**Background**

Warehouses and small factories move pallets over the same few hundred metres all day and struggle to find drivers. They need a driverless low-lift pallet truck that works among people, without wires or markers in the floor.

**Goals**

- Carry 1,500 kg with its centre 600 mm from the fork heel, and raise the pallet at least 100 mm clear of the floor.
- Travel at 1.5 m/s laden and climb short 5% ramps.
- Stop laden from full speed within 1.5 m on a level floor.
- Turn within a radius of 1,300 mm.
- Drive laden for one hour on a charge.
- Last 500,000 full-load lifts.
- Let staff stop it from either side, and drive it by hand when it is stuck.

**Constraints**

- Pallets are 1,000 × 1,200 mm with three runners, entered along the runners. Openings are 100 mm high; 710 mm lie between the outer runners, and the middle one is 145 mm wide. No bottom boards cross the way in.
- Height up to 2,100 mm for doors; width up to 1,050 mm with everything fitted.
- Own mass up to 600 kg, for upper floors.
- Dry indoor use at 5 to 40 °C, on concrete with dips and humps of up to 8 mm under any wheel.
- ISO 3691-4 for driverless trucks.
- 100 trucks a year; parts and labour below 25,000 US dollars each.
- The maker builds industrial vehicles. It has machining, sheet-metal, welding, assembly and paint shops, and regular suppliers of castings, forgings, mouldings, extrusions, gears, hydraulics, electronics and catalogue parts.

---

## What the pallet and the load ask

The openings set the forks: 170 mm wide, 685 mm over both, top at 88 mm. That leaves 12 mm above and 12.5 mm at each side. Raising the pallet 100 mm takes 12 + 100 = 112 mm of rise; I take 135.

The load is 1,500 × 9.81 = 14.7 kN. Each fork root carries 14.7 × 0.6 / 2 = 4.4 kN·m; I take 4.6 to cover the fork's own weight. With the truck at an estimated 520 kg, a 5% ramp takes 2,020 × 9.81 × 0.05 = 0.99 kN. Rolling resistance at 2% adds 0.40 kN.

## Rollers between 600 and 774 mm

The truck turns about its load rollers, and its nose is 526 mm ahead of the heel. Rollers 900 mm out would need a 1,426 mm radius; the limit allows 774. Inside 600 mm, the load would take weight off the drive wheel. The bogie pivots sit at 643 mm, giving 1,170 mm.

| Choice | Taken | Alternative, and why it loses |
|---|---|---|
| Lift layout | Forks rise over fixed legs | Rollers on swinging arms: 112 mm on a 150 mm arm moves the roller line 50 mm, so the wheelbase changes with height. Fixed legs bar pallets with cross boards, which the brief excludes |
| Drive | One steered wheel, ±90° | Two fixed drive wheels cannot turn about rollers 908 mm away without scrubbing |
| Lift power | Cylinder and 48 V pack | A ball screw needs its own gearbox and holding brake; the pack's check valve holds the load |
| Body steadying | Two sprung casters | Rigid casters would lift the drive wheel off its grip on a hump |
| Covers | Folded sheet | Formed plastic needs tools, paid for by only 100 trucks a year; the cost aim decides |

## Forces on the three powered axes

| Axis | Needs | Has |
|---|---|---|
| Drive | 0.40 kN × 0.115 m = 46 N·m on the level, 160 on the ramp | 105 N·m rated, 230 peak |
| Steering, standing | 0.7 × 3.4 kN × 27 mm ≈ 64 N·m | 150 rated, 280 peak |
| Lift | 16.0 kN with about 130 kg of carriage | 17.5 kN rated; 18.3 at relief, 11.5 MPa on a 45 mm bore |

At peak steering torque, the pinion's shaft carries 280 / 0.11 / cos 20° = 2.7 kN; the gearhead allows 3.5. The steering ring has 110 teeth and the pinion 22. A second pinion turns an absolute safety encoder, so the steering angle has its own measurement.

The carriage runs on four rollers, 450 mm apart in height. Each takes 14.7 × 0.70 / 0.45 / 2 = 11.4 kN, about 12 with the carriage; they are rated at 20.

## Roots of forks and legs

Each fork is a 5 mm channel with two 15 × 40 ribs. At the heel alone, two 12 × 55 doublers join them. They lower the tension in the fork's top from about 117 to 93 MPa; where they end, 160 mm out, it is about 85.

Each leg takes about 7.8 kN from its bogie. At the mast, 703 mm away, its 90 × 50 section sees 7.8 × 703 / 37.5 = 146 MPa. Over 500,000 lifts, its weld there (class 71 at best, toes ground) bears about 71 × ∛4 × 1.3 = 147 MPa: no margin, so this joint must be strengthened.

## Making 100 a year

| Pieces | Material | Process and what it asks |
|---|---|---|
| Base plate, legs | S355, 40 and 50 mm | Flame cut; plain outlines, holes finished afterwards |
| Heel plate | S355, 30 mm | Plasma cut, drilled before welding |
| Forks | S355, 5 mm | Laser cut, folded; bevelled at the heel for welding through |
| Fork noses | Cast steel | Investment cast for the double curve; open end, 5 mm wall |
| Side plates, drive box | S235, 5 and 6 mm | Laser cut, folded |
| Drive deck | S355, 15 mm | Ring seat and pilots machined after welding |
| Cover, cap | DC01, 2 mm | Laser cut, folded; the cap is welded from flat and folded pieces |
| Steering, encoder pinions | 42CrMo4, C45 | Turned, hobbed, broached |
| Roller axles, pins | 42CrMo4 | Turned; the axles' seats are ground |
| Cylinder | S355 barrel, chromed rod, iron gland | Turned; barrel honed |
| Thrust pads | Acetal | Turned |

The drive unit, steering motor, load rollers, casters, hydraulic pack, battery, sensors and electronics are bought, except for an I/O board designed for this truck.

## Seeing people, and being stopped

One safety scanner looks ahead at the drive end. With the forks leading, sensors in both tips and a limit of 0.3 m/s take over. This was to save further scanners and makes pallet entry slow, but it misses a person between or beside the tips. Safety scanners must cover the full width of truck and load on that side too; where they can see past a pallet has to be worked out, and they add cost. A stop button stands on each side of the cap, and a corded pendant drives the truck by hand. The navigation laser sits on a post, with its eye 3 mm above the head's roof, so its level beams pass on all sides.

## Leads that turn and rise

Six motor leads stand in one upright band. Between a clamp on the frame and one on the steered drum they form a U of 53 mm radius, 7.6 times their 7 mm diameter. It rolls as the wheel steers. Two loops follow the carriage. The hose ends on fixed parts, with a burst valve screwed into the cylinder.

## Building and opening it

1. Weld and coat chassis, carriage, cap and post.
2. Fit bogies and casters.
3. Build drive, steering and wheel on the deck; lower it in and fix four screws.
4. Pin in the cylinder, slide the carriage down the mast, pin the rod.
5. Fit tray, pack, electrical plate, battery, top plate, rear panel, post, scanner, band, cap and cover.

The cover comes off with three screws. The deck lifts out whole once the parts above it are out. For a wheel change, a key reaches each wheel screw through a 26 mm hole behind the scanner.

## Check against the brief

| Target | Verdict |
|---|---|
| 1,500 kg at 600 mm | Met statically: highest estimate in the plates 160 MPa, at the heel plate's notch, against a yield of 345; cylinder pins 8 kN × 24.75 mm / 785 mm³ = 252, against 750 if quenched and tempered |
| 500,000 lifts | To be tested: heel notch, leg at the mast once strengthened, and the roller plate's prong |
| 100 mm clear | Met at the heel: 123 mm. At the tips, bending and play leave an estimated 108, to be tested |
| 1.5 m/s | Met with the drive end leading on a new tyre; open once 4 mm of tread are worn off: 3,100 / 24 rpm × π × 0.222 m = 90 m/min, or 1.5 m/s. A motor held to 3,000 rpm would then give only 1.45. The motor is ordered for a top speed of 3,100 rpm, which its supplier has to confirm; otherwise the gearing must change. A new tyre needs only 3,000; the traction drive's limit is raised as the tread wears. With the forks leading, 0.3 m/s |
| 5% ramp | Torque met for short climbs: 160 N·m of 230 peak. That is above the continuous 105, so heating on the longest ramp has to be worked out; grip to be tested |
| Stop in 1.5 m | To be tested: the brake gives 10 N·m × 24 / 0.115 m = 2.09 kN. With the motor's inertia counted as 96 kg, (2.09 + 0.40) kN / 2,116 kg gives 0.96 m, plus about 0.3 m of reaction |
| Radius 1,300 mm | Met: 1,170 |
| 2,100 high, 1,050 wide | Height met: 1,858. Width is 925 with pendant, but open until the added scanners are placed: beside a 1,000 mm pallet, the limit leaves them (1,050 − 1,000) / 2 = 25 mm a side |
| 600 kg | 520 estimated; to be weighed |
| One hour | To be tested: 1.9 kWh against roughly 0.95 kW |
| Pallet entry | Fits on a level floor: 12 mm above, 12.5 at each side. Steering in that closely, and entry over humps, to be tested. With the rollers on 8 mm humps and the drive wheel in an 8 mm dip, the blades' ends rise 8 × (1,265 + 357) / 908 = 14 mm and touch: the forks must be lower, or the buyer accept level floors there, which is still to be asked |
| Floor, 8 mm | Met on smooth humps, one wheel at a time: casters follow 10 mm down and 20 up |
| Stops, hand driving | Stops met: a button on each side of the cap, 1.25 m up. Hand driving by pendant to be tested; its control program isn't in the model yet |
| 40 °C, dry | To be tested; dry air permits open vents |
| ISO 3691-4 | Not met until scanners cover the fork side; the rest to be assessed |
| 25,000 dollars | Not costed; folded sheet and bought drives serve it, the added scanners do not |

Weak spots:

- **Ramp grip.** The drive wheel has about 3.4 kN laden. With the forks downhill and a load centred 1 m high, a 5% ramp takes off 14.7 × 0.05 × 1 / 0.908 = 0.8 kN. The climb then needs a friction coefficient above 0.5. Ballast would help, but only 80 kg remain. If grip falls short, the bogie pivots must move out: 700 mm would add 14.7 × (100 / 965 − 43 / 908) = 0.8 kN.
- **Square sills.** Laden, the small rollers need about 7 kN of push at a 10 mm step; the drive gives 2. Sills need ramps.
- **Hard braking when empty.** The brake can reach 2.09 kN / 520 kg = 4.0 m/s² before the motor's inertia lowers it. The rotor acts like ½ × 3.6 kg × (0.035 × 24 / 0.115)² = 96 kg more, which leaves 2.09 kN / 616 kg = 3.4 m/s². Tipping is estimated at 4.4, so this needs a test before release, with the forks raised. A weaker brake would use up the margin of the laden stop.

To the buyer: the model that follows still has no scanner on the fork side. The scanners, the tipping test, the leg's joint, pallet entry, ramp grip, the costing and the supplier's word on the motor speed hold up its release.

design.py (build123d, millimetres) builds the pieces and their assembly, and ends with product, the parts list, where each made piece names the folder of its shop programs. Its other words: bodies: what moves as one, the first standing still; joins: how the copies of a body hold; joints: a tree, each at 0 in the pose drawn; holds_by: the pair that keeps a setting, or hand, or load; stops: copies that meet at the end of a range; couples: gears, screws, belts and cables; rolls: how it runs on the floor; springs: their two ends; cables: drawn only; order: each copy with the way it comes from, and how far; show: about six seconds of the product at work; along: threaded on before the wire is fixed; in_place: wound, tied or threaded where it sits; carries: the load of its use; yearly: how many are made in a year; spec: the ratings, loads, sizes and flows of such a product; drives: what moves each axis; tools: tool points with their payload; unit: two parts of one bought reducer or screw. Part 1 of 5:

FILE: design.py
import functools
import math

from build123d import *

# Datum of the truck: x = 0 at the fork heel, y = 0 on the centre line, z = 0 on the floor.

SIDES = (-1, 1)  # the pendant's side, the other side
UP, DOWN, AHEAD, ASTERN, LEFT, RIGHT = (0, 0, 1), (0, 0, -1), (1, 0, 0), (-1, 0, 0), (0, 1, 0), (0, -1, 0)
FOOT = (Align.CENTER, Align.CENTER, Align.MIN)
HUNG = (Align.CENTER, Align.CENTER, Align.MAX)
CLEAR = {3: 3.4, 4: 4.5, 5: 5.5, 6: 6.6, 8: 9, 10: 11, 16: 17.5}  # clearance holes, ISO 273 medium
SINK = {4: 9, 5: 11.3, 6: 13.5, 8: 18, 10: 22.5, 16: 33.7}  # countersinks for ISO 10642
PITCH = {3: 0.5, 4: 0.7, 5: 0.8, 6: 1, 8: 1.25, 10: 1.5, 12: 1.75, 16: 2}
SEAM = 0.1  # root gap of thin welded sheet
SKIN = 2  # covers, cap and head
EDGE_BREAK = 0.4  # ground at 45 degrees on the cut edges that a hand meets, before coating; pieces under 300 long are tumbled instead
CORNER_BREAK = 2  # radius on the heel plate's lower corners and the bumper plate's rear ones

# Forks, at the standard width of 685 mm: 12.5 mm free on each side in a 1000 x 1200 pallet with three runners (EUR 3) and 100 mm openings
FORK_L, FORK_W, FORK_H, FORK_T = 1150, 170, 60, 5
FORK_SPREAD, FORK_TOP = 685, 88
FORK_Y = (FORK_SPREAD - FORK_W) / 2
FORK_Z = FORK_TOP - FORK_H
WINDOW_L, WINDOW_W = 82, 86
NOSE_L, NOSE_R, NOSE_SIDE_R, NOSE_DROOP, NOSE_RISE = 150, 42, 175, 3, 22
BLADE_L = FORK_L - NOSE_L
LENS_X, LENS_L, LENS_W, LENS_T = -74, 42, 52, 2
RIB_L, RIB_T, RIB_H = 950, 15, 40
DOUBLER_L, DOUBLER_T, DOUBLER_H = 160, 12, FORK_H - FORK_T
ROOT_FACE = 1.5  # at the heel, channel, ribs and doublers are bevelled to this at 45 degrees (ISO 9692-1); the welds fill the bevels
RIB_Y = FORK_W / 2 - FORK_T - RIB_T / 2
DOUBLER_Y = RIB_Y - (RIB_T + DOUBLER_T) / 2
STRIP_T, STRIP_H, STRIP_L = 3, FORK_H - FORK_T - RIB_H, RIB_L - DOUBLER_L
DUCT_Y, DUCT_Z, DUCT_HOLE = FORK_Y - RIB_Y - STRIP_T / 2, FORK_Z + RIB_H + STRIP_H / 2, 11  # an M8 plug of 10 mm passes
TIP_SENSOR_Z = 36  # above the fork's lower edge

# Carriage
LIFT = 135
HEEL_T, HEEL_HALF, HEEL_Z, HEEL_KNEE, HEEL_TOP, HEEL_TOP_HALF = 30, FORK_SPREAD / 2 + 5, 20, 160, 265, 240
REST_T, REST_HALF, REST_DEPTH = 4, 230, 48
BACKING_T, BACKING_Y, BACKING_HOLE, LEG_GAP = 20, 150, 14, 5
CARRIER_T, CARRIER_Y, CARRIER_X, CARRIER_TOP = 25, 195, 154, 460
GUSSET_X, PRONG_X, PRONG_FOOT = 52, 66, 290  # the rear panel hangs between gusset and prong
PRONG_R, PRONG_SWEEP = 50, 55  # radius and angle of the prong's root
FLAG_Z, FLAG_H, FLAG_L = 440, 12, 6
CROSS_T, CROSS_TOP = 25, 476
GUIDE_D, GUIDE_W, GUIDE_BORE, GUIDE_ZS = 79.3, 25, 30, (125, 575)  # 12 kN on each at the rated load
STUB_COLLAR, PAD_T, PAD_PEG, PAD_PEG_L, PAD_SHIMS = 11, 4.5, 16, 10, 2
HEEL_SENSOR, HEEL_THREAD = (70, 135), 15
JUNCTION_Y, JUNCTION_Z, JUNCTION_HOLES = 105, 215, [(-40, 0), (40, 0)]
CAMERA_Z, CAMERA_BOLTS = 290, [(-42, 0), (42, 0)]  # it sees the floor from 530 mm behind the heel
P_CLIP_AT, P_CLIP_TILT = (75, 255), 15  # a clip grips the camera's lead and aims its loop between cylinder and roller plate
P_CLIP_BORE, P_CLIP_D, P_CLIP_W, P_CLIP_T, P_CLIP_REACH = 6, 10.6, 15, 1.6, 14.2  # P-clip DIN 3016, 6 x 15

# Legs and load rollers
BOGIE_X, BOGIE_PITCH, ROLLER_D, ROLLER_W = -643, 120, 80, 70
HUB_D, AXLE_D, AXLE_END, SHIM_T = 60, 20, 16, 1
BEARING_D, BEARING_W = 47, 14  # 6204
ROCKER_T, ROCKER_R, ROCKER_TOP, ROCKER_SWING = 8, 20, 20, 8
PIVOT_Z, PIVOT_D, PIVOT_GROOVE = 46, 20, 17
BUSH_D, BUSH_L, BUSH_FLANGE, BUSH_FLANGE_T = 23, 11.5, 30, 1.5  # flanged bush ISO 3547
LEG_W, LEG_NECK, LEG_T, LEG_Z, LEG_ROOT, LEG_SLOT = 120, 90, 50, 25, 175, 93
LEG_RELIEF = 10
LEG_TOP = LEG_Z + LEG_T
ROCKER_Y = ROLLER_W / 2 + SHIM_T
TIE_L, TIE_T = 40, 6
AXLE_END_L, AXLE_SCREW, AXLE_TAP, AXLE_SINK = 3.5, 10, 24, 14  # an end screw draws each rocker against the axle's shoulder

# Bumper plate
BASE_T, BASE_Z, BASE_HALF, BASE_NOSE, BASE_NOSE_R, BASE_CORNER_R = 40, 28, 412, 515, 900, 220
BASE_TOP = BASE_Z + BASE_T
BASE_HOLE_YS = (130, 205, 340)  # tapped in its front edge

# Body
BODY_X, BODY_HALF, BODY_FRONT, BODY_CORNER, BODY_TOP, SIDE_T = 55, 395, 412, 81.5, 1280, 5
RETURN_Y = 256
SKIRT_SIDE_Z, SKIRT_FRONT_Z = 252, 221
SKIRT_HOLES_AT, SKIRT_HOLE_PITCH = (62, 116), 12
SIDE_EDGE, SIDE_NECK, VENT_EDGE, VENT_TOP = 243, 185, 272, 400
VENT_X, VENT_Z, VENT_L = 177, 326, 125
VENT_SLOTS = [(-47, 29), (-17, 17), (17, 17), (47, 29)]
VENT_HOLES = (143, 60)
HATCH_X, HATCH_Z, HATCH_W, HATCH_H = 188, 607, 40, 95
STAY_X, STAY_Z, STAY_D = 83, 1240, 25
LUG_T, LUG_X, LUG_Y, LUG_L, LUG_H = 10, 60, 380, 98, 60

# Mast
MAST_X, MAST_W, MAST_H, MAST_T, MAST_Y, MAST_TOP = 112, 104, 45, 12, 275, 1270
MAST_BACK, MAST_FRONT = MAST_X - MAST_W / 2, MAST_X + MAST_W / 2
MAST_BOLT_Y = 243
TOP_T, TOP_HALF, TOP_TONGUE, TOP_TONGUE_HALF = 10, 368, 244, 100
TOP_BOLTS = [(MAST_X + dx, side * 330) for dx in (-24, 24) for side in SIDES]
PANEL_Z, PANEL_BOLT_ZS = PRONG_FOOT + LIFT + 25, (350, 540, 890, 1240)  # 25 is the finger gap of ISO 13854
ANTENNA_AT = (100, -25)

# Cover and band
COVER_HALF, COVER_FRONT, COVER_CORNER, COVER_TOP, COVER_TUCK = 389, 406, 78, 1131, 10
COVER_PLAN = [(SIDE_EDGE - COVER_TUCK, -COVER_HALF), (COVER_FRONT - COVER_CORNER, -COVER_HALF), (COVER_FRONT, COVER_CORNER - COVER_HALF)]
COVER_PLAN += [(x, -y) for x, y in reversed(COVER_PLAN)]
COVER_SCREW_X, COVER_SCREW_Z = 279, 1111
TOP_NOTCH = [(97, COVER_TOP), (125, 1086), (236, 1100), (257, COVER_TOP)]
LOW_NOTCH_HALF, LOW_NOTCH_Z = 92, 267
PULL_X, PULL_Z, PULL_W, PULL_H = 280, 859, 32, 88
BAND_T, BAND_Z, BAND_H = 4, 1075, 100
BAND_GAP = 2  # all round, inside cap and cover
BAND_BOLT_ZS = (1095, 1155)
BUFFER_Y, BUFFER_Z, BUFFER_D = 200, 1162, 12
LEDGE_W, LEDGE_L, LEDGE_X, LEDGE_Y = 12, 40, 295, 240

# Cap and console
CAP_Z, CAP_BACK, CAP_FRONT_Z, CAP_TOP, CAP_SLOPE = 1147, 160, 1243, 1338, 0.5
CAP_BOLTS = [(145, 130), (145, 280)]
BUTTON_D = 22.5  # IEC 60947-5-1 panel hole
PLUG_AT, STOP_AT = (-104, 54), (-30, 56)  # on a facet, from its lower corner
NECK_D, NECK_L, SWITCH_L, PLUG_L = 22, 14, 38, 60
CONSOLE_L, CONSOLE_W, CONSOLE_H, CONSOLE_S = 168, 580, 14, 101
CONSOLE_BOLTS = [(u, v) for u in (-70, 70) for v in (-268, 0, 268)]
SCREEN_Y, SCREEN_L, SCREEN_W = -160, 104, 186
CONSOLE_SLOTS = [(u, v) for u in (-31, 31) for v in (120, 215)]
COLLAR_X, COLLAR_HALF, COLLAR_H = 165, 67, 17

# Post and head
POST_X, POST_D, POST_W, POST_T, POST_R, POST_HOLE = 189, 80, 100, 6, 9, 25
POST_FOOT_T, POST_WAY = 10, 40
POST_BOLTS = [(POST_X + dx, side * 68) for dx in (-34, 34) for side in SIDES]
MOUNT_Z, MOUNT_W, MOUNT_H, MOUNT_T, MOUNT_HOLE = 1527, 100, 142, 4, 32
MOUNT_BOLTS = [(side * 34, dz) for dz in (-61, 61) for side in SIDES]
HEAD_X, HEAD_Z, HEAD_L, HEAD_H, HEAD_HALF = 145, 1650, 197, 192, 80
HEAD_CHIN, HEAD_SLANT, HEAD_FLOOR_T = 150, 62, 4
HEAD_KNEE = (HEAD_L - HEAD_CHIN) * math.tan(math.radians(HEAD_SLANT))
HEAD_PLAN = [(HEAD_CHIN, 0), (HEAD_L, HEAD_KNEE), (HEAD_L, HEAD_H), (0, HEAD_H), (0, 0)]
HEAD_RADII = (60, 40, 30)
SPACER_D, SPACERS = 12, [(16, 40), (16, 160), (178, 156), (132, 22)]
LASER_X, LASER_D, LASER_H, LASER_EYE, LASER_BOLTS = 95, 66, 60, 47, [(0, -24), (0, 24)]
LASER_SHELF_Z = HEAD_H + 3 - LASER_EYE  # its level and rising beams pass over the roof on all sides
LAMP_SEAT, LAMP_LEAD, LAMP_PIVOT, LAMP_TILT, LAMP_D = 30, 64, (19, 30), 35, 56
YOKE_HALF, YOKE_BOLTS = 27, [(0, -11), (0, 11)]

# Bumper scanner
GUARD_T, GUARD_HALF, GUARD_NOSE, GUARD_CORNER, GUARD_Z, GUARD_TOP = 3, 55, 526, 26, 70, 130
GUARD_BOLT_XS, GUARD_BOLT_Z = (438, 475), 82
GUARD_HOLES_AT, GUARD_HOLE_PITCH = (456, 89), 13
HOOD_T, HOOD_HALF, HOOD_TOP, HOOD_L = 4, 45, 205, 98
HOOD_BOLT_Y, HOOD_BOLT_ZS = 37, (140, 180)
SCANNER_W, SCANNER_H, SCANNER_BODY_H, SCANNER_HEAD_D = 80, 95, 52, 60  # the smallest size of IEC 61496 type 3
SCANNER_PAD_T, SCANNER_PAD_H, SCANNER_PAD_XS = 5, 30, (422, 492)
SCANNER_PAD_BOLTS = [(x, side * 20) for x in GUARD_BOLT_XS for side in SIDES]
SCANNER_BACK, SCANNER_Z = BODY_FRONT + HOOD_T, BASE_TOP + SCANNER_PAD_T + 2
SCANNER_BOLTS = [(side * 32, SCANNER_Z + rise) for side in SIDES for rise in (11, 45)]  # in its back
SCANNER_LEAD, SCANNER_HOLE, SCANNER_SOCKET_L = (16, SCANNER_Z + 28), 20, 8  # the lead's plugs pass its grommet

# Pendant
PENDANT_X, PENDANT_Z, PENDANT_TILT = 146, 1132, 17
PENDANT_W, PENDANT_H, PENDANT_D = 90, 88, 76
PENDANT_STOP, PENDANT_THREAD = (-18, 20), 16
COIL_D, COIL_WIRE, COIL_TURNS, CORD_GRIP, RELIEF_L = 21, 5, 48, 10, 78

# Drive and steering
STEER_X, STEER_RANGE, STEER_STOP = 265, 90, 95
WHEEL_D, WHEEL_W, TREAD = 230, 75, 15
AXLE_Z = WHEEL_D / 2
WHEEL_BOLT_R, KEY_HOLE = 31, 26  # steered to 90 degrees, the wheel's top screw faces a hole behind the scanner's hood
WHEEL_BOLTS = [(WHEEL_BOLT_R * math.cos(k * math.tau / 5), WHEEL_BOLT_R * math.sin(k * math.tau / 5)) for k in range(5)]
SPUR_RATIO, BEVEL_RATIO = 4, 6
COLUMN_Y, CASE_R, CASE_Z, CASE_TOP = 68, 62, 240, 282
MODULE, RING_TEETH, PINION_TEETH, BACKLASH = 2, 110, 22, 0.1
RING_Z, RING_H, RACE_R, RING_PILOT = 292, 28, 90, 140
RING_BOLTS = [(80 * math.cos((k + 0.5) * math.tau / 8), 80 * math.sin((k + 0.5) * math.tau / 8)) for k in range(8)]
PINION_Y = MODULE * (RING_TEETH + PINION_TEETH) / 2
PINION_Z, PINION_W, PINION_HUB, PINION_HUB_L, PINION_PILOT = 294, 24, 36, 14, 50
MOTOR_SHAFT, ENCODER_SHAFT = 20, 10
KEYS = {MOTOR_SHAFT: (6, 3.5, 2.8), ENCODER_SHAFT: (3, 1.8, 1.4)}  # DIN 6885 A: width, depth in the shaft, depth in the hub
KEYWAYS = {MOTOR_SHAFT: 6.06, ENCODER_SHAFT: 3.04}  # the hubs' slots are D10, DIN 6885's sliding fit: every h9 key enters
MOTOR_R, MOTOR_TOP, BRAKE_TOP, ENCODER_TOP = 65, 470, 500, 525
GEARHEAD_BOLTS = [(dx, dy) for dx in (-37, 37) for dy in (-37, 37)]
ENCODER_BOLTS = [(dx, dy) for dx in (-28, 28) for dy in (-28, 28)]
WELL_D, WHEEL_PULL, LEAD_IN = 266, 64, 0.5
PINION_GUARD_T, PINION_GUARD_HALF, PINION_GUARD_Z = 4, 33, 286
BOX_T, BOX_HALF, BOX_FRONT = 6, 180, 403
DECK_T, DECK_Z, DECK_HALF = 15, 325, 305
DECK_TOP = DECK_Z + DECK_T
RING_SEAT_D, RING_SEAT, BOSS_W, BOSS_H = 184, 1, 30, 25
DECK_BOLTS = [(dx, side * (BOX_HALF - BOX_T - BOSS_W / 2)) for side in SIDES for dx in (-75, 75)]
STOP_D, STOP_R, STOP_L = 25, 128, 63
STOP_ANGLE = math.radians(STEER_STOP) + math.acos((COLUMN_Y ** 2 + STOP_R ** 2 - (CASE_R + STOP_D / 2) ** 2) / (2 * COLUMN_Y * STOP_R))
STOP_PINS = [(side * STOP_R * math.sin(STOP_ANGLE), STOP_R * math.cos(STOP_ANGLE)) for side in SIDES]
SENSOR_D, SENSOR_L, LEAD_HOLE = 12, 24, 10  # M12 x 1, IEC 60947-5-2
SWITCH_R, HOME_ANGLE, LIMIT_ANGLE = 100, 135, 96  # the cam trips a limit switch at 92 degrees
SWITCH_GAP, SWITCH_THREAD, SWITCH_BODY = 1, 36, 46
SWITCHES = [(SWITCH_R * math.cos(a), SWITCH_R * math.sin(a)) for a in (math.radians(HOME_ANGLE + turn) for turn in (0, -LIMIT_ANGLE, LIMIT_ANGLE))]
SCANNER_WAY, DECK_WAY = (374, 130), 28

# Casters
CASTER_X, CASTER_Y, CASTER_WELL, CASTER_H, CASTER_D, CASTER_W, CASTER_TRAIL = 320, 270, 140, 110, 75, 35, 25
CASTER_BOLTS = [(dx, dy) for dx in (-30, 30) for dy in (-30, 30)]
CASTER_BRACKET_T, CASTER_BRACKET_W = 8, 80
CASTER_SHIMS = 4  # one shim comes out for each millimetre that the drive wheel's tread wears
CASTER_DROP, CASTER_RISE = 10, 20  # a 17 mm sill, or a 5% ramp met askew, leaves the caster on its spring
CASTER_PLATE, SLED_T, SLED_Z = 84, 20, CASTER_H + CASTER_SHIMS * SHIM_T
SLED_TOP = SLED_Z + SLED_T
SLIDE_D, SLIDE_BORE, SLIDE_BUSH_L = 30, 34, 20  # wrapped bush ISO 3547
SLIDE_ROD_D = SLIDE_D - 0.05  # as ground; its chrome brings it to 30 f7, the bush's shaft
SLIDE_TUBE, SLIDE_L, SLIDE_COLLAR, SLIDE_COLLAR_T, SLIDE_Z = 42, 125, 76, 14, SLED_TOP + CASTER_RISE
SLIDE_BUSH_ZS = (SLIDE_Z + LEAD_IN, SLIDE_Z + SLIDE_L - LEAD_IN - SLIDE_BUSH_L)
SLIDE_BOLTS = [(dx, dy) for dx in (-21, 21) for dy in (-21, 21)]
SLIDE_ROD_L, SLIDE_SCREW, SLIDE_TAP, SLIDE_SCREW_SUNK = CASTER_RISE + SLIDE_L + CASTER_DROP, 16, 30, 2.5
SHOULDER_D, SHOULDER_L, SHOULDER_THREAD, SHOULDER_THREAD_L = 16, 100, 12, 18  # shoulder screw ISO 7379
SHOULDER_Y, SHOULDER_HOLE = 50, 18
SLIDE_SEAT = SLED_TOP + SHOULDER_L - CASTER_DROP - CASTER_BRACKET_T
SPRING_D, SPRING_WIRE, SPRING_COILS, SPRING_FREE = 56, 5.5, 4, 88  # 18 N/mm: 180 to 720 N over the travel; the drive wheel keeps 2.7 kN empty, 3.4 laden
SPRING_L = SLIDE_SEAT - SLIDE_COLLAR_T - SLED_TOP

# Lift cylinder and its pack
CYLINDER_X, BORE, BARREL_D, ROD_D, ROD_THREAD = 98, 45, 55, 30, 16
EYE_R, EYE_T, EYE_Y, EYE_RISE = 22, 15, 31, 30  # each end floats 2 mm between its lugs
PIN_D, PIN_L, CLIP_GROOVE, CLIP_T = 20, 106, 19, 1.2  # circlip DIN 471, 20
EYE_D = PIN_D + 0.2  # the lugs are reamed first, and welded in a jig that holds a pair in line to 0.2
LOW_PIN_Z, HIGH_PIN_Z = BASE_TOP + EYE_RISE, CROSS_TOP - CROSS_T - EYE_RISE
PORT_Z, PORT_D, PORT_PITCH = 146, 13.16, 1.337  # G1/4, ISO 228; a spanner passes between its fitting and the lug
SPOT_D, SPOT_DEPTH, BONDED_T, STUD_L = 23, 2.5, 2, 12  # spot face, bonded seal and stud, ISO 1179
BARREL_Z, PISTON_Z, PISTON_L, GLAND_L, GLAND_FLANGE, GLAND_THREAD = PORT_Z + 18, PORT_Z + 26, 30, 28, 7, 48
GLAND_Z = PISTON_Z + PISTON_L + LIFT
BARREL_L = GLAND_Z + GLAND_L - BARREL_Z
ROD_HEAD_Z = GLAND_Z + GLAND_L + GLAND_FLANGE + 5
ROD_L = ROD_HEAD_Z - PISTON_Z - PISTON_L
PACK_X, PACK_Y, TANK_D, TANK_L, PACK_PORT = 250, -245, 92, 105, (-48, 42)
PACK_BOLTS = [(dx, dy) for dx in (-70, 70) for dy in (-42, 42)]
PUMP_BOLTS, TANK_THREAD = [(40, 40), (-40, -40)], 87
BURST_L, HOSE_END_L = 38, 28
HOSE_D, HOSE_R, HOSE_YS, ELBOW_H, ELBOW_L = 12, 80, (-120, -204), 26, 36  # hose EN 857 1SC DN6, which bends to R75
LIFT_SWITCH_X, LIFT_SWITCH_Y, LIFT_SWITCH_ZS = CARRIER_X + FLAG_L + SWITCH_GAP, CARRIER_Y + CARRIER_T / 2, (FLAG_Z, FLAG_Z + LIFT)
BRACKET_T, LOOP_Z, LOOP_YS, LOOP_THREAD = 8, 400, (134, 172), 20  # split glands for the sensors and the camera, whose plugs pass the holes

# Battery and electrical plate
TRAY_T, TRAY_Z, TRAY_DEPTH, TRAY_HALF, TRAY_BOLT_ZS = 4, 640, 220, 262, (735, 770)
BATTERY_X, BATTERY_L, BATTERY_W, BATTERY_H = 275, 190, 380, 200
BATTERY_BOLTS = [(dx, dy) for dx in (-65, 65) for dy in (-206, 206)]
BATTERY_POSTS = {"charge": (15, 150), "data": (15, 100)}
MAIN_PLUG, MAIN_PLUG_W, MAIN_PLUG_L, MAIN_PLUG_H, MAIN_PLUG_NOSE = (55, -72), 24, 56, 35, 15
CHARGE_BOLTS = [(0, -60), (0, 60)]
PLATE_T, PLATE_Z, PLATE_TOP, PLATE_BOLT_ZS = 3, 870, 1255, PANEL_BOLT_ZS[2:]
PLATE_X, PLUG_H = MAST_FRONT + PLATE_T, 10
STANDOFF_D, CLINCH_D = {3: 4.2, 5: 7.1, 6: 8.7}, 6.4
WELD_NUT_HOLE = 10.5  # DIN 929, M8
CONTACTOR = {"in": (10, 31, 12), "out": (10, -31, 12), "coil": (-14, 0, 10), "mirror": (14, 0, 10)}
BRANCH_FUSE = {"in": (-22, 0, 11), "out": (22, 0, 11)}
SAFETY_SOCKETS = [("pendant", "near stop", "far stop"), ("pilot", None, "link"), ("forks", "speed", "supply"),
                  ("scanner", "steering", "relay"), ("angle", "home", "enable"), ("precharge", "coil", "mirror")]
# Each unit: its place (y, z), its width, height and depth, and its sockets (across, up, diameter)
UNITS = {
    "fuse": ((-172, 960), (36, 110, 34), {"in": (0, -38, 12), "out": (0, 38, 12), "tap": (0, 12, 9), "precharge": (0, -12, 9)}),
    "precharge": ((-212, 960), (30, 70, 30), {"in": (0, -22, 9), "out": (0, 0, 9), "coil": (0, 22, 9)}),
    "main": ((-120, 960), (54, 84, 66), CONTACTOR),
    "pump": ((-59, 960), (54, 84, 66), CONTACTOR),
    "traction": ((42, 960), (124, 140, 52),
                 {"plus": (-45, -50, 12), "minus": (-15, -50, 12), "u": (45, -58, 12), "v": (45, -42, 12), "w": (45, -26, 12),
                  "encoder": (42, -5, 13), "can": (-42, 50, 13), "precharge": (-45, 18, 9), "enable": (-14, 50, 11), "link": (14, 50, 13),
                  "feed": (42, 28, 12), "steering": (14, 20, 9), "return": (-45, -15, 12), "pump": (-15, 10, 12), "ground": (14, -28, 9)}),
    "steering": ((170, 960), (84, 130, 44),
                 {"plus": (-22, 34, 9), "minus": (-22, 6, 9), "link": (22, 48, 13), "enable": (22, 18, 11),
                  "motor": (-20, -45, 16), "encoder": (22, -25, 13)}),
    "steering fuse": ((186, 1065), (70, 16, 26), BRANCH_FUSE),
    "pump fuse": ((-58, 1062), (70, 16, 26), BRANCH_FUSE),
    "safety": ((-192, 1160), (60, 130, 70),
               {name: (19 * (k - 1), 50 - 20 * row, 11) for row, names in enumerate(SAFETY_SOCKETS) for k, name in enumerate(names) if name}),
    "computer": ((84, 1160), (124, 130, 56),
                 {"laser": (-42, 48, 13), "camera": (42, -42, 13), "screen": (0, 48, 13),
                  "antenna": (42, 48, 8), "link": (-42, 5, 13), "can": (-42, -35, 13), "battery": (14, -48, 13), "supply": (42, -10, 11)}),
    "converter": ((192, 1160), (56, 110, 40),
                  {"plus": (14, 20, 9), "minus": (14, -26, 9), "computer": (-14, 16, 11), "safety": (-14, -14, 11), "board": (-14, 40, 11)}),
    "horn": ((-120, 1064), (44, 30, 28), {"in": (15, 0, 8)}),
}
BOARD_AT, BOARD_L, BOARD_W, BOARD_T, BOARD_RISE = (-70, 1160), 160, 100, 1.6, 7
BOARD_BOLTS = [(dx, dy) for dx in (-75, 75) for dy in (-45, 45)]
BOARD_PLUGS = {"valve": (-61, 40), "pump": (-42, 40), "brake": (-22, 40), "relay": (-4, 40), "horn": (14, 40),
               "lamp": (33, 40), "supply": (55, 40), "can": (70, 10), "drives": (70, -12),
               "right": (-34, -40), "left": (-12, -40), "low": (10, -40), "high": (32, -40)}

# The drive unit's six leads are laced one above the other in a braided sleeve. Between a clamp on the frame and one on the steered drum
# they stand on tray and platter in a U of 7.5 diameters' radius, which rolls between the tray's wall and the drum
MOTOR_LEADS, LEAD_D = ("brake", "speed", "encoder", "u", "v", "w"), 7  # from the lowest
MOTOR_PLUGS = [(x, y) for x in (14, -14) for y in (-16, 0, 16)]
PILLAR_L, PILLAR_R = 60, 45
PILLARS = [(PILLAR_R * math.sin(k * math.tau / 3), PILLAR_R * math.cos(k * math.tau / 3)) for k in range(3)]
PLATTER_R, PLATTER_HOLE_R, PLATTER_GAP, PLATTER_TOP = 90, 38, 3, BRAKE_TOP + PILLAR_L + TRAY_T
DRUM_R, DRUM_WRAP, DRUM_MEET, DRUM_CLAMP_Y = 60, 165, 80, -20  # steered straight ahead, the U meets the drum at 80 degrees
LEAD_WALL_Y, LEAD_TRAY_XS, WALL_CLAMP_X = 172, (174, 340), 358
LEAD_ZS = [PLATTER_TOP + TRAY_T + k * LEAD_D for k in range(len(MOTOR_LEADS))]
CLAMP_L, CLAMP_W, CLAMP_H, CLAMP_SQUEEZE, CLAMP_TAB, CLAMP_BOLTS = 74, 15, 20, 0.5, 24, [(-29, 0), (29, 0)]
CLAMP_Z = (LEAD_ZS[0] + LEAD_ZS[-1]) / 2


def at(x, y, z, toward=UP, x_dir=None):
    """A place whose z axis points toward."""
    return Location(Plane((x, y, z), x_dir=x_dir, z_dir=toward))


def outline(*corners):
    """A polygon of (x, y) corners; (x, y, r) is a rounded one."""
    with BuildSketch() as sketch:
        Polygon(*[c[:2] for c in corners], align=None)
        for x, y, radius in (c for c in corners if len(c) == 3):
            fillet(sketch.vertices().sort_by_distance((x, y, 0))[0], radius)
    return sketch.sketch


def both_sides(*corners):
    """Corners with y > 0, followed by their mirror images."""
    return [*corners, *[(c[0], -c[1], *c[2:]) for c in reversed(corners)]]


def inset(points, distance):
    """The line of points, moved to its left."""
    normals = [Vector(a[1] - b[1], b[0] - a[0]).normalized() for a, b in zip(points, points[1:])]
    pairs = zip([normals[0], *normals], [*normals, normals[-1]])
    return [tuple(Vector(p) + (m + n) * (distance / (1 + m.dot(n))))[:2] for p, (m, n) in zip(points, pairs)]


def folded(points, thickness, radius):
    """Section of a folded sheet: its outer face runs through points and turns left; radius is inside."""
    radii = radius if isinstance(radius, (list, tuple)) else [radius] * (len(points) - 2)
    inner = inset(points, thickness)
    with BuildSketch() as sketch:
        with BuildLine():
            FilletPolyline(points, radius=[r + thickness for r in radii])
            FilletPolyline(inner, radius=radii)
            Line(points[0], inner[0])
            Line(points[-1], inner[-1])
        make_face()
    return sketch.sketch


def wall(a, b):
    """The upright plane from a to b in plan: x along it, y up, z outward."""
    way = Vector(b[0] - a[0], b[1] - a[1]).normalized()
    return Plane((*a, 0), x_dir=way, z_dir=way.cross(Vector(UP)))


def lathed(*corners):
    """Half section of a round piece about z, from (diameter, z) corners."""
    return Plane.XZ * outline(*[(c[0] / 2, *c[1:]) for c in corners])


def blind_tap(d, depth):
    """A tapped hole down from z = 0, and its core hole, three pitches deeper."""
    with BuildPart() as hole:
        Cylinder(d / 2, depth, align=HUNG)
        Cylinder(round(d - PITCH[d] + 0.01, 1) / 2, depth + 3 * PITCH[d], align=HUNG)
    return hole.part


def female(d, start, end, pitch=None):
    return {"male": False, "d": d, "pitch": pitch or PITCH[d], "from": list(start), "to": list(end)}


def male(d, start, end, pitch=None):
    return {**female(d, start, end, pitch), "male": True}


# The cap's inner corners on the pendant's side: the facet is a 45 degree cut between side and slope
CAP_PLAN = [(MAST_FRONT + 2, -COVER_HALF), *COVER_PLAN[1:5], (MAST_FRONT + 2, COVER_HALF)]
CAP_INNER = inset(CAP_PLAN, SKIN)
CAP_FRONT = Vector(*CAP_INNER[2], CAP_FRONT_Z)
CAP_LOW = Vector(*CAP_INNER[1], CAP_FRONT_Z - (CAP_INNER[2][0] - CAP_INNER[1][0]) * (1 - CAP_SLOPE))
CAP_CREASE = CAP_FRONT + Vector(-1 / CAP_SLOPE, 0, 1) * (CAP_TOP - SKIN - CAP_FRONT_Z)
CAP_EAVE = CAP_LOW + Vector(-1, 0, CAP_SLOPE) * (CAP_LOW.X - CAP_BACK - SKIN)
CAP_RIDGE = CAP_CREASE + Vector(-1, -CAP_SLOPE, 0) * (CAP_CREASE.X - CAP_BACK - SKIN)
FACET = Plane(CAP_LOW, x_dir=(1, 0, -CAP_SLOPE), z_dir=(CAP_SLOPE, -1, 1))
FAR_FACET = Plane((CAP_LOW.X, -CAP_LOW.Y, CAP_LOW.Z), x_dir=(1, 0, -CAP_SLOPE), z_dir=(-CAP_SLOPE, -1, -1)).offset(-SKIN)
SLOPE = Plane((CAP_CREASE.X, 0, CAP_CREASE.Z), x_dir=(1, 0, -CAP_SLOPE), z_dir=(CAP_SLOPE, 0, 1))
CONSOLE = Plane(SLOPE.from_local_coords((CONSOLE_S, 0, SKIN)), x_dir=SLOPE.x_dir, z_dir=SLOPE.z_dir)
# The head's slanted face, from its lower edge: x up the face, z outward
SLANT_UP = Vector(math.cos(math.radians(HEAD_SLANT)), 0, math.sin(math.radians(HEAD_SLANT)))
SLANT = Plane((HEAD_CHIN, 0, 0), x_dir=SLANT_UP, z_dir=(SLANT_UP.Z, 0, -SLANT_UP.X))


# ---------------------------------------------------------------- forks and carriage
# The bevel at the heel runs over sides, corners and top: each face's roll about x, and the height of its root as rolled
FORK_BEVELS = {roll: (FORK_W / 2 - 2 * FORK_T) * abs(math.sin(math.radians(roll))) + (FORK_H - 2 * FORK_T) * math.cos(math.radians(roll))
               + 2 * FORK_T - (FORK_T - ROOT_FACE) for roll in range(-90, 91, 45)}


def make_fork():
    half = FORK_W / 2
    with BuildPart() as fork:
        extrude(Plane.YZ * folded([(half, 0), (half, FORK_H), (-half, FORK_H), (-half, 0)], FORK_T, FORK_T), BLADE_L, dir=ASTERN)
        for roll, root in FORK_BEVELS.items():
            split(bisect_by=Plane(Rotation(roll, 0, 0) * at(0, 0, root, (1, 0, 1))), keep=Keep.BOTTOM)
        with BuildSketch(Plane.XY.offset(FORK_H)):
            with Locations((BOGIE_X, 0)), GridLocations(BOGIE_PITCH, 0, 2, 1):
                RectangleRounded(WINDOW_L, WINDOW_W, 3)
        extrude(amount=-FORK_T, mode=Mode.SUBTRACT)
    return fork.part


def nose_plan(inside):
    """Two side arcs and a tip arc, tangent to the fork's sides."""
    half, tip = FORK_W / 2, Vector(NOSE_R - NOSE_L, 0)
    centre = Vector(tip.X + math.sqrt((NOSE_SIDE_R - NOSE_R) ** 2 - (NOSE_SIDE_R - half) ** 2), half - NOSE_SIDE_R)
    meet = tip + (tip - centre).normalized() * (NOSE_R - inside)
    with BuildSketch() as plan:
        with BuildLine():
            Line((0, half - inside), (centre.X, half - inside))
            RadiusArc((centre.X, half - inside), meet, inside - NOSE_SIDE_R)
            mirror(about=Plane.XZ)
            ThreePointArc(meet, (inside - NOSE_L, 0), (meet.X, -meet.Y))
            Line((0, half - inside), (0, inside - half))
        make_face()
    return plan.sketch


NOSE_TOP = Plane(Location((0, 0, FORK_H), (0, -NOSE_DROOP, 0)))


def nose_block(inside):
    with BuildPart() as block:
        extrude(nose_plan(inside), FORK_H + 5, dir=UP)
        split(bisect_by=NOSE_TOP.offset(-inside), keep=Keep.BOTTOM)
        fillet([e for e in block.faces().sort_by(Axis.Z)[-1].edges() if e.center().X < -1], 2 * FORK_T - inside)
    return block.part


def lens_outline(inside):
    with BuildSketch() as lens:
        add(outline((LENS_X, -LENS_W / 2, 3), (LENS_X, LENS_W / 2, 3), (LENS_X - LENS_L, 0, 3)))
        if inside:
            offset(amount=-inside, kind=Kind.INTERSECTION)
    return lens.sketch


def lens_seat():
    with BuildPart() as seat:
        extrude(NOSE_TOP.offset(-LENS_T) * lens_outline(0), 2 * LENS_T, dir=UP)
        fillet(seat.faces().sort_by(Axis.Z)[0].edges(), 0.6)
    return seat.part


def make_fork_nose(drilled=True):
    with BuildPart() as nose:
        add(nose_block(0))
        add(nose_block(FORK_T), mode=Mode.SUBTRACT)
        with BuildSketch(Plane.XZ):  # the lower edge sweeps up to the tip
            with BuildLine():
                TangentArc((0, 0), (-NOSE_L - 1, NOSE_RISE), tangent=(-1, 0.06))
                Polyline((-NOSE_L - 1, NOSE_RISE), (-NOSE_L - 1, -1), (0, -1), (0, 0))
            make_face()
        extrude(amount=FORK_W, both=True, mode=Mode.SUBTRACT)
        add(lens_seat(), mode=Mode.SUBTRACT)
        extrude(NOSE_TOP * lens_outline(2.5), 2 * FORK_T, dir=DOWN, mode=Mode.SUBTRACT)
        if drilled:
            with Locations(at(-NOSE_L, 0, TIP_SENSOR_Z, AHEAD)):
                Cylinder(SENSOR_D / 2, 4 * FORK_T, mode=Mode.SUBTRACT)
    return nose.part


def make_tip_lens():
    with BuildPart() as lens:
        extrude(lens_outline(0.6), LENS_T, dir=UP)
    return lens.part


def heel_openings(duct):
    """The legs and the tip sensors' leads pass through."""
    with BuildSketch() as openings:
        with Locations([(side * FORK_Y, 0) for side in SIDES]):
            RectangleRounded(LEG_NECK + 2 * LEG_GAP, 2 * (LEG_TOP + 4), LEG_GAP)
        with Locations([(side * DUCT_Y, DUCT_Z) for side in SIDES]):
            Circle(duct / 2)
    return Plane.YZ * openings.sketch


def make_heel_plate():
    with BuildPart() as plate:
        shape = outline((-HEEL_HALF, HEEL_Z), (HEEL_HALF, HEEL_Z), (HEEL_HALF, HEEL_KNEE, 20),
                        (HEEL_TOP_HALF, HEEL_TOP), (-HEEL_TOP_HALF, HEEL_TOP), (-HEEL_HALF, HEEL_KNEE, 20))
        extrude(Plane.YZ * shape, HEEL_T, dir=AHEAD)
        extrude(heel_openings(DUCT_HOLE), HEEL_T, dir=AHEAD, mode=Mode.SUBTRACT)
        fillet(plate.edges().filter_by(Axis.X).group_by(Axis.Z)[0], CORNER_BREAK)
        with Locations(at(0, *HEEL_SENSOR, AHEAD)):
            Cylinder(SENSOR_D / 2, HEEL_T, align=FOOT, mode=Mode.SUBTRACT)
        with Locations([at(HEEL_T, JUNCTION_Y + u, JUNCTION_Z + v, AHEAD) for u, v in JUNCTION_HOLES] + [at(HEEL_T, *P_CLIP_AT, AHEAD)]):
            add(blind_tap(6, 14), mode=Mode.SUBTRACT)
    return plate.part


def make_back_rest():
    top = CARRIER_TOP + REST_T
    with BuildPart() as rest:
        extrude(Plane.XZ * folded([(REST_DEPTH, top), (0, top), (0, HEEL_TOP)], REST_T, REST_T), REST_HALF, both=True)
        with BuildSketch(Plane.YZ), Locations((0, CAMERA_Z)):
            SlotOverall(66, 20)
        extrude(amount=REST_T, mode=Mode.SUBTRACT)
        with Locations([at(0, y, CAMERA_Z + z, ASTERN) for y, z in CAMERA_BOLTS]):
            CounterSinkHole(CLEAR[4] / 2, SINK[4] / 2, 2 * REST_T, counter_sink_angle=90)
    return rest.part


# ---------------------------------------------------------------- bumper plate and body
def make_base_plate():
    with BuildPart() as base:
        with BuildSketch() as plan:
            add(outline(*both_sides((BODY_X, BASE_HALF - 30), (BODY_X + 42, BASE_HALF), (BASE_NOSE + 1, BASE_HALF))[::-1]))
            with Locations(Location((BASE_NOSE - BASE_NOSE_R, 0), 180)):
                Circle(BASE_NOSE_R, mode=Mode.INTERSECT)
            fillet([v for v in plan.vertices() if v.X > STEER_X and abs(v.Y) > BASE_HALF - 1], BASE_CORNER_R)
            with Locations([(0, side * FORK_Y) for side in SIDES]):  # the welds begin where the mast has taken half of the leg's moment
                Rectangle(2 * LEG_ROOT, LEG_NECK + 2, mode=Mode.SUBTRACT)
                RectangleRounded(2 * MAST_X, LEG_NECK + 2 + 2 * LEG_RELIEF, LEG_RELIEF, mode=Mode.SUBTRACT)
            fillet(plan.vertices().group_by(Axis.X)[0], CORNER_BREAK)
            with Locations((STEER_X, 0)):
                Circle(WELL_D / 2, mode=Mode.SUBTRACT)
            with Locations((STEER_X + WHEEL_PULL, 0)):  # a worn wheel slides off its hub and drops out here
                RectangleRounded(WHEEL_W + 14, WHEEL_D + 12, 12, mode=Mode.SUBTRACT)
            with Locations([(CASTER_X, side * CASTER_Y) for side in SIDES]):
                Circle(CASTER_WELL / 2, mode=Mode.SUBTRACT)
        extrude(amount=BASE_T)
        edge = [base.part.find_intersection_points(Axis((BASE_NOSE, side * y, BASE_T / 2), ASTERN))[0] for side in SIDES for y in BASE_HOLE_YS]
        with Locations([at(*spot, outward) for spot, outward in edge]):
            add(blind_tap(6, 12), mode=Mode.SUBTRACT)
        with Locations([(x, y, BASE_T) for x, y in SCANNER_PAD_BOLTS]):
            add(blind_tap(6, 14), mode=Mode.SUBTRACT)
    return base.part


def hatch_outline(gap):
    with BuildSketch() as hatch:
        RectangleRounded(HATCH_W - 2 * gap, HATCH_H - 2 * gap, 10 - gap)
        with GridLocations(0, HATCH_H - 8, 1, 2):  # a round tab stands into each end
            Circle(7 + gap, mode=Mode.SUBTRACT)
    return hatch.sketch


def side_plate():
    """Rear return, side, corner and half of the skirt's front, on the pendant's side."""
    plan = [(BODY_X, -RETURN_Y), (BODY_X, -BODY_HALF), (BODY_FRONT - BODY_CORNER, -BODY_HALF), (BODY_FRONT, BODY_CORNER - BODY_HALF), (BODY_FRONT, 0)]
    corner, bend = math.dist(plan[2], plan[3]), 6
    side = Plane.XZ.offset(BODY_HALF)
    with BuildPart() as plate:
        extrude(Plane.XY.offset(BASE_TOP) * folded(plan, SIDE_T, SIDE_T), BODY_TOP - BASE_TOP, dir=UP)
        edge = outline((0, 0), (BASE_NOSE, 0), (BASE_NOSE, SKIRT_SIDE_Z),
                       (plan[2][0] - bend, SKIRT_SIDE_Z), (VENT_EDGE, 277), (VENT_EDGE, VENT_TOP, 10),
                       (SIDE_EDGE, VENT_TOP), (SIDE_EDGE, 1140), (SIDE_NECK, 1238, 20), (SIDE_NECK, BODY_TOP, 12), (0, BODY_TOP))
        extrude(Plane.XZ * edge, BODY_HALF, dir=RIGHT, mode=Mode.INTERSECT)
        drop = outline((bend, SKIRT_SIDE_Z), (corner - bend, SKIRT_FRONT_Z),
                       (2 * BODY_HALF, SKIRT_FRONT_Z), (2 * BODY_HALF, VENT_TOP), (bend, VENT_TOP))
        extrude(wall(plan[2], plan[3]) * drop, BODY_HALF, dir=(-1, 1, 0), mode=Mode.SUBTRACT)
        with BuildSketch(side):
            for rise, height in VENT_SLOTS:
                with Locations((VENT_X, VENT_Z + rise)):
                    SlotOverall(VENT_L, height)
            rise, height = VENT_SLOTS[0]
            with Locations((VENT_X, VENT_Z + rise + height / 2)):  # the lowest slot has square shoulders
                RectangleRounded(VENT_L, height / 2 + 5, 5, align=(Align.CENTER, Align.MAX))
            with Locations((VENT_X, VENT_Z)), GridLocations(*VENT_HOLES, 2, 2):
                Circle(SIDE_T / 2)
            with Locations((STAY_X, STAY_Z)):
                Circle(STAY_D / 2)
            with Locations((HATCH_X, HATCH_Z)):
                add(hatch_outline(0))
        extrude(amount=-SIDE_T, mode=Mode.SUBTRACT)
        with Locations((BODY_X, -FORK_Y, BASE_TOP)):  # over the leg
            Box(4 * SIDE_T, LEG_NECK + 4, 2 * (LEG_TOP - BASE_TOP), mode=Mode.SUBTRACT)
        with Locations([at(BODY_FRONT, -HOOD_BOLT_Y, z, AHEAD) for z in HOOD_BOLT_ZS]):
            Cylinder(5 / 2, 4 * SIDE_T, mode=Mode.SUBTRACT)
        with Locations(at(BODY_FRONT, 0, AXLE_Z + WHEEL_BOLT_R, AHEAD)):
            Cylinder(KEY_HOLE / 2, 4 * SIDE_T, mode=Mode.SUBTRACT)
    return plate.part


def make_near_side_plate():
    with BuildPart() as plate:
        add(side_plate())
    return plate.part


def make_far_side_plate():
    with BuildPart() as plate:
        add(mirror(side_plate(), Plane.XZ, mode=Mode.PRIVATE))
        with Locations(at(BODY_FRONT, *SCANNER_LEAD, AHEAD)):
            Cylinder(SCANNER_HOLE / 2, 4 * SIDE_T, mode=Mode.SUBTRACT)
        with Locations(at(BODY_FRONT, *SKIRT_HOLES_AT, AHEAD, UP)), GridLocations(SKIRT_HOLE_PITCH, 0, 3, 1):
            Cylinder(SIDE_T / 2, 4 * SIDE_T, mode=Mode.SUBTRACT)
        with Locations([at(HATCH_X, BODY_HALF, HATCH_Z + v, LEFT) for _, v in CHARGE_BOLTS]):
            Cylinder(CLEAR[5] / 2, 4 * SIDE_T, mode=Mode.SUBTRACT)
    return plate.part


def make_hatch_blank():
    with BuildPart() as blank:
        extrude(hatch_outline(0.5), SIDE_T, dir=UP)
        Box(HATCH_W - 0.1, 6, SIDE_T, align=FOOT)  # two nibs, tacked from inside
    return blank.part


def make_lifting_lug():
    with BuildPart() as lug:
        with BuildSketch():
            add(outline((0, 0), (LUG_L, 0), (LUG_L, LUG_H + 6, 10), (0, LUG_H - 2, 12)))
            with Locations((LUG_L / 2, LUG_H - 22)):
                SlotOverall(76, 25, rotation=4, mode=Mode.SUBTRACT)
        extrude(amount=LUG_T)
    return lug.part

COVER_SCREWS = [at(COVER_SCREW_X, -COVER_HALF, COVER_SCREW_Z, RIGHT),
                at(COVER_FRONT, 0, COVER_SCREW_Z, AHEAD), at(COVER_SCREW_X, COVER_HALF, COVER_SCREW_Z, LEFT)]


def make_cover():
    """Its lower edge drops in behind the skirt and stands on four ledges; three screws hold it to the band's standoffs."""
    side_z, front_z, bend = SKIRT_SIDE_Z - COVER_TUCK, SKIRT_FRONT_Z - COVER_TUCK, 4
    corner = math.dist(COVER_PLAN[1], COVER_PLAN[2])
    with BuildPart() as cover:
        extrude(Plane.XY.offset(front_z) * folded([*COVER_PLAN[:3], (COVER_FRONT, 0)], SKIN, SKIN), COVER_TOP - front_z, dir=UP)
        slope = outline((bend, side_z), (-BODY_HALF, side_z), (-BODY_HALF, 0), (corner - bend, 0), (corner - bend, front_z))
        extrude(wall(*COVER_PLAN[1:3]) * slope, BODY_HALF, dir=(-1, 1, 0), mode=Mode.SUBTRACT)
        with BuildSketch(Plane.XZ.offset(COVER_HALF)):
            with Locations((0, 0)):
                RectangleRounded(2 * (VENT_EDGE - COVER_TUCK), 2 * (VENT_TOP - 5), 5)
            with Locations((PULL_X, PULL_Z)):
                RectangleRounded(PULL_W + 0.6, PULL_H + 0.6, 3)
        extrude(amount=-SKIN, mode=Mode.SUBTRACT)
        mirror(about=Plane.XZ)
        with BuildSketch(Plane.YZ.offset(COVER_FRONT)):
            add(outline(*TOP_NOTCH))
            mirror(about=Plane.YZ)
            run = LOW_NOTCH_HALF + LOW_NOTCH_Z - front_z
            add(outline((-run, front_z), (run, front_z), (LOW_NOTCH_HALF, LOW_NOTCH_Z), (-LOW_NOTCH_HALF, LOW_NOTCH_Z)))
        extrude(amount=-SKIN, mode=Mode.SUBTRACT)
        with Locations(COVER_SCREWS):
            Cylinder(8 / 2, 4 * SKIN, mode=Mode.SUBTRACT)
    return cover.part


def make_cover_ledge():
    with BuildPart() as ledge:
        Box(LEDGE_L, LEDGE_W, LEDGE_W, align=HUNG)
    return ledge.part


def make_band():
    hoop, back = inset(COVER_PLAN, SKIN + BAND_GAP), MAST_FRONT + PLATE_T
    plan = both_sides((back, MAST_BOLT_Y - 13), (back, hoop[5][1]), hoop[4], hoop[3])[::-1]
    with BuildPart() as band:
        extrude(Plane.XY.offset(BAND_Z) * folded(plan, BAND_T, BAND_T), BAND_H, dir=UP)
        with Locations(COVER_SCREWS):
            Cylinder(STANDOFF_D[6] / 2, 4 * BAND_T, mode=Mode.SUBTRACT)
        with Locations([at(back, side * MAST_BOLT_Y, z, AHEAD) for side in SIDES for z in BAND_BOLT_ZS]):
            Cylinder(8 / 2, 4 * BAND_T, mode=Mode.SUBTRACT)
    return band.part


def make_cap_buffer():
    """It sticks on the band, at z = 0, and steadies the cap's front."""
    with BuildPart() as buffer:
        Cone(0.42 * BUFFER_D, BUFFER_D / 2, BAND_GAP, align=HUNG)
    return buffer.part


def make_pull():
    """Snap-in flush pull; its flange lies on z = 0."""
    with BuildPart() as pull:
        with BuildSketch():
            RectangleRounded(PULL_W + 10, PULL_H + 12, 5)
        extrude(amount=2)
        chamfer(pull.faces().sort_by(Axis.Z)[-1].edges(), 1)
        with BuildSketch():
            RectangleRounded(PULL_W, PULL_H, 3)
        extrude(amount=-16)
        barb = outline(*[(side * x, z) for side in SIDES for x, z in [(PULL_W / 2, -8), (PULL_W / 2 + 0.8, -SKIN - 0.1)][::side]])
        extrude(Plane.XZ * barb, 10, both=True)
        with BuildSketch(Plane.XY.offset(2)):
            RectangleRounded(PULL_W - 3, PULL_H - 3, 2)
        extrude(amount=-16.5, mode=Mode.SUBTRACT)
    return pull.part


# ---------------------------------------------------------------- cap and console
def make_cap_wall():
    corner, bend, low, front = math.dist(CAP_INNER[1], CAP_INNER[2]), 1, CAP_LOW.Z - SEAM, CAP_FRONT_Z - SEAM
    with BuildPart() as cap:
        extrude(Plane.XY.offset(CAP_Z) * folded([*CAP_PLAN[:3], (COVER_FRONT, 0)], SKIN, SKIN), CAP_TOP - CAP_Z, dir=UP)
        eave = outline((CAP_EAVE.X, CAP_EAVE.Z - SEAM), (CAP_LOW.X - bend, low + bend * CAP_SLOPE),
                       (CAP_LOW.X - bend, low), (CAP_LOW.X + 0.6, low), (CAP_LOW.X + 0.6, CAP_TOP), (CAP_EAVE.X, CAP_TOP))
        extrude(Plane.XZ * eave, BODY_HALF, dir=RIGHT, mode=Mode.SUBTRACT)
        rise = outline((-bend, low), (bend, low), (corner - bend, front), (2 * BODY_HALF, front), (2 * BODY_HALF, CAP_TOP), (-bend, CAP_TOP))
        extrude(wall(*CAP_INNER[1:3]).offset(2 * SKIN) * rise, BODY_HALF, dir=(-1, 1, 0), mode=Mode.SUBTRACT)
        mirror(about=Plane.XZ)
    return cap.part


def make_cap_top():
    section = [(CAP_FRONT.X, CAP_FRONT.Z), (CAP_CREASE.X, CAP_CREASE.Z), (CAP_RIDGE.X, CAP_RIDGE.Z)]
    with BuildPart() as top:
        extrude(Plane.XZ * folded(inset(section, -SKIN), SKIN, SKIN), -CAP_RIDGE.Y, both=True)
        plan = outline(*both_sides((CAP_RIDGE.X, -CAP_RIDGE.Y - SEAM), (CAP_CREASE.X - 1, -CAP_CREASE.Y - SEAM), (BODY_FRONT, -CAP_CREASE.Y - SEAM)))
        extrude(plan, HEAD_Z, dir=UP, mode=Mode.INTERSECT)
        with BuildSketch():  # round the post
            Rectangle(2 * CAP_CREASE.X + 6, POST_W + 4)
        extrude(amount=HEAD_Z, mode=Mode.SUBTRACT)
        with BuildSketch(SLOPE):
            RectangleRounded(2 * (POST_X + POST_D / 2 + 1.5 - CAP_CREASE.X) / SLOPE.x_dir.X, POST_W + 4, 6)
        extrude(amount=2 * SKIN, both=True, mode=Mode.SUBTRACT)
        with BuildSketch(CONSOLE):
            with Locations((0, SCREEN_Y)):
                RectangleRounded(SCREEN_L + 6, SCREEN_W + 6, 5)
            with Locations(CONSOLE_BOLTS):
                Circle(STANDOFF_D[5] / 2)
        extrude(amount=-SKIN, mode=Mode.SUBTRACT)
    return top.part


def make_cap_facet():
    with BuildPart() as facet:
        with BuildSketch():
            add(outline(*[tuple(FACET.to_local_coords(p))[:2] for p in (CAP_EAVE, CAP_LOW, CAP_FRONT, CAP_CREASE, CAP_RIDGE)]))
            with Locations(PLUG_AT, STOP_AT):
                Circle(BUTTON_D / 2, mode=Mode.SUBTRACT)
        extrude(amount=SKIN)
    return facet.part


def cap_back():
    """Closes the cap beside the post; its foot is screwed to the top plate."""
    ridge, eave, inner = -CAP_RIDGE.Y, -CAP_EAVE.Y, POST_W / 2 + 2
    foot_in, foot_out = TOP_TONGUE_HALF, CAP_BOLTS[1][1] + 30
    with BuildPart() as back:
        section = folded([(CAP_BOLTS[0][0] - 13, BODY_TOP), (CAP_BACK + SKIN, BODY_TOP), (CAP_BACK + SKIN, BODY_TOP + 12)], SKIN, SKIN)
        extrude(Plane.XZ.offset(-foot_in) * section, foot_out - foot_in, dir=LEFT)
        low, step = BODY_TOP + 6, BODY_TOP + POST_FOOT_T + 11
        face = outline((inner, step), (foot_in - 15, step), (foot_in - 15, low), (eave, low),
                       (eave, CAP_EAVE.Z), (ridge, CAP_RIDGE.Z), (inner, CAP_RIDGE.Z))
        extrude(Plane.YZ.offset(CAP_BACK) * face, SKIN, dir=AHEAD)
        with Locations([(x, y, BODY_TOP) for x, y in CAP_BOLTS]):
            Cylinder(8 / 2, 4 * SKIN, mode=Mode.SUBTRACT)
    return back.part


def make_far_cap_back():
    with BuildPart() as back:
        add(cap_back())
    return back.part


def make_near_cap_back():
    with BuildPart() as back:
        add(mirror(cap_back(), Plane.XZ, mode=Mode.PRIVATE))
    return back.part


def make_console_frame():
    """Half of the raised rim."""
    x, y = CONSOLE_L / 2, CONSOLE_W / 2
    with BuildPart() as frame:
        extrude(folded([(0, -y), (x, -y), (x, y), (0, y)], SKIN, 8), CONSOLE_H, dir=UP)
    return frame.part


def make_console_plate():
    with BuildPart() as plate:
        with BuildSketch():
            RectangleRounded(CONSOLE_L - 2, CONSOLE_W - 2, 9)
            with Locations((0, SCREEN_Y)):
                RectangleRounded(SCREEN_L + 1, SCREEN_W + 1, 3, mode=Mode.SUBTRACT)
            with Locations(CONSOLE_SLOTS):
                SlotOverall(20, 5, rotation=90, mode=Mode.SUBTRACT)
            with Locations(CONSOLE_BOLTS):
                Circle(CLEAR[5] / 2, mode=Mode.SUBTRACT)
        extrude(amount=SKIN)
    return plate.part


def make_collar():
    front = POST_X + POST_D / 2 + 4
    with BuildPart() as collar:
        extrude(Plane.XY.offset(-5) * folded(both_sides((COLLAR_X, COLLAR_HALF), (front, COLLAR_HALF))[::-1], SKIN, SKIN), COLLAR_H + 5, dir=UP)
        edge = outline((COLLAR_X, 0), (CAP_CREASE.X + 1, 0), (front - 2 * SKIN, -5), (front, -5), (front, COLLAR_H), (COLLAR_X, COLLAR_H, 8))
        extrude(Plane.XZ * edge, COLLAR_HALF, both=True, mode=Mode.INTERSECT)
    return collar.part


def make_screen():
    """7 inch touch screen; its rim is bonded under the console plate, at z = 0."""
    with BuildPart() as screen:
        with BuildSketch():
            RectangleRounded(SCREEN_L, SCREEN_W, 3)
        extrude(amount=SKIN)
        Box(SCREEN_L + 16, SCREEN_W + 12, 3, align=HUNG)
        Box(SCREEN_L, SCREEN_W, 28, align=HUNG)
        with Locations((0, 0, -28)):
            Cylinder(7, 6, align=HUNG)
    return screen.part


def switch_neck():
    """Threaded neck, contacts and plug behind the panel."""
    with BuildPart() as neck:
        revolve(lathed((0, 0), (NECK_D, 0), (NECK_D, -NECK_L), (NECK_D - 2, -NECK_L), (NECK_D - 2, -SWITCH_L, 2), (0, -SWITCH_L)), Axis.Z)
    return neck.part


def make_stop_button():
    """Red mushroom head of 40 mm, with its collar; the panel's face is z = 0."""
    with BuildPart() as button:
        revolve(lathed((0, 0), (29, 0), (29, 10), (40, 16), (40, 22, 2.5), (22, 25), (6, 25.5), (0, 25.5)), Axis.Z)
        add(switch_neck())
    return button.part


def make_panel_nut():
    with BuildPart() as nut:
        with BuildSketch():
            RegularPolygon(14, 8, major_radius=False)
            Circle(NECK_D / 2, mode=Mode.SUBTRACT)
        extrude(amount=5)
    return nut.part


def make_key_switch():
    with BuildPart() as switch:
        revolve(lathed((0, 0), (29, 0), (29, 6, 2), (18, 6), (18, 9), (0, 9)), Axis.Z)
        add(switch_neck())
    return switch.part


def make_pendant_socket():
    with BuildPart() as socket:
        with BuildSketch():
            RectangleRounded(31, 31, 4)
        extrude(amount=3)
        Cylinder(NECK_D / 2, NECK_L, align=HUNG)
        with Locations((0, 0, 3)):
            Cylinder(10, 12, align=FOOT)
            with GridLocations(24, 24, 2, 2):  # screw heads
                Cone(2.2, 1.6, 1.2, align=FOOT)
    return socket.part


def make_plug_ring():
    """Coupling ring of the pendant's plug, with the socket's dust cap on its tether."""
    with BuildPart() as ring:
        revolve(lathed((20, 3), (29, 3), (29, 30, 2), (18, 30), (18, 20), (20, 20)), Axis.Z)
        with Locations((26, 0, 4)):
            Box(26, 4, 2)
        with Locations((43, 0, 3)):
            Cylinder(10, 7, align=FOOT)
    return ring.part


def make_plug_body():
    with BuildPart() as plug:
        revolve(lathed((0, 15), (20, 15), (20, 20), (18, 20), (18, 30), (25, 30), (24, 48, 3), (18, 52), (16, PLUG_L, 3), (0, PLUG_L)), Axis.Z)
        with Locations((0, 0, PLUG_L)):
            Hole(COIL_WIRE / 2, CORD_GRIP)
    return plug.part


# ---------------------------------------------------------------- post and head
POST_Z = BODY_TOP + POST_FOOT_T
POST_L = HEAD_Z - POST_Z


def make_post():
    with BuildPart() as post:
        with BuildSketch():
            RectangleRounded(POST_D, POST_W, POST_R)
            RectangleRounded(POST_D - 2 * POST_T, POST_W - 2 * POST_T, POST_R - POST_T, mode=Mode.SUBTRACT)
        extrude(amount=POST_L)
        with BuildSketch(Plane.YZ.offset(POST_D / 2)):
            with Locations((0, MOUNT_Z - POST_Z)):
                Circle(POST_HOLE / 2)
                with Locations(MOUNT_BOLTS):
                    Circle(6 / 2)
        extrude(amount=-POST_T, mode=Mode.SUBTRACT)
    return post.part


def make_mounting_plate():
    with BuildPart() as plate:
        with BuildSketch():
            RectangleRounded(MOUNT_W, MOUNT_H, 8)
            Circle(MOUNT_HOLE / 2, mode=Mode.SUBTRACT)
            with Locations(MOUNT_BOLTS):
                Circle(CLEAR[6] / 2, mode=Mode.SUBTRACT)
            with GridLocations(80, 80, 2, 2):
                Circle(CLEAR[6] / 2, mode=Mode.SUBTRACT)
        extrude(amount=MOUNT_T)
    return plate.part


def make_head_wrap():
    plan = [(HEAD_CHIN + SLANT_UP.X * 5, SLANT_UP.Z * 5), *HEAD_PLAN[1:4], (0, HEAD_FLOOR_T)]
    with BuildPart() as wrap:
        extrude(Plane.XZ * folded(plan, SKIN, [r - SKIN for r in HEAD_RADII]), HEAD_HALF - SKIN, both=True)
        with Locations((LASER_X, 0, HEAD_H)):
            Cylinder(LASER_D / 2 + 1, 4 * SKIN, mode=Mode.SUBTRACT)
        with BuildSketch(SLANT):
            with Locations([(LAMP_SEAT + u, v) for u, v in YOKE_BOLTS]):
                Circle(CLINCH_D / 2)
            with Locations((LAMP_LEAD, 0)):
                Circle(LEAD_HOLE / 2)
        extrude(amount=-SKIN, mode=Mode.SUBTRACT)
    return wrap.part


def head_side(holes):
    with BuildPart() as side:
        with BuildSketch(Plane.XZ):
            add(outline(*[(*corner, r) for corner, r in zip(HEAD_PLAN, (4, *HEAD_RADII, 4))]))
            if holes:
                with Locations(SPACERS):
                    Circle(CLEAR[5] / 2, mode=Mode.SUBTRACT)
        extrude(amount=SKIN)
    return side.part


def make_head_cheek():
    return head_side(holes=False)
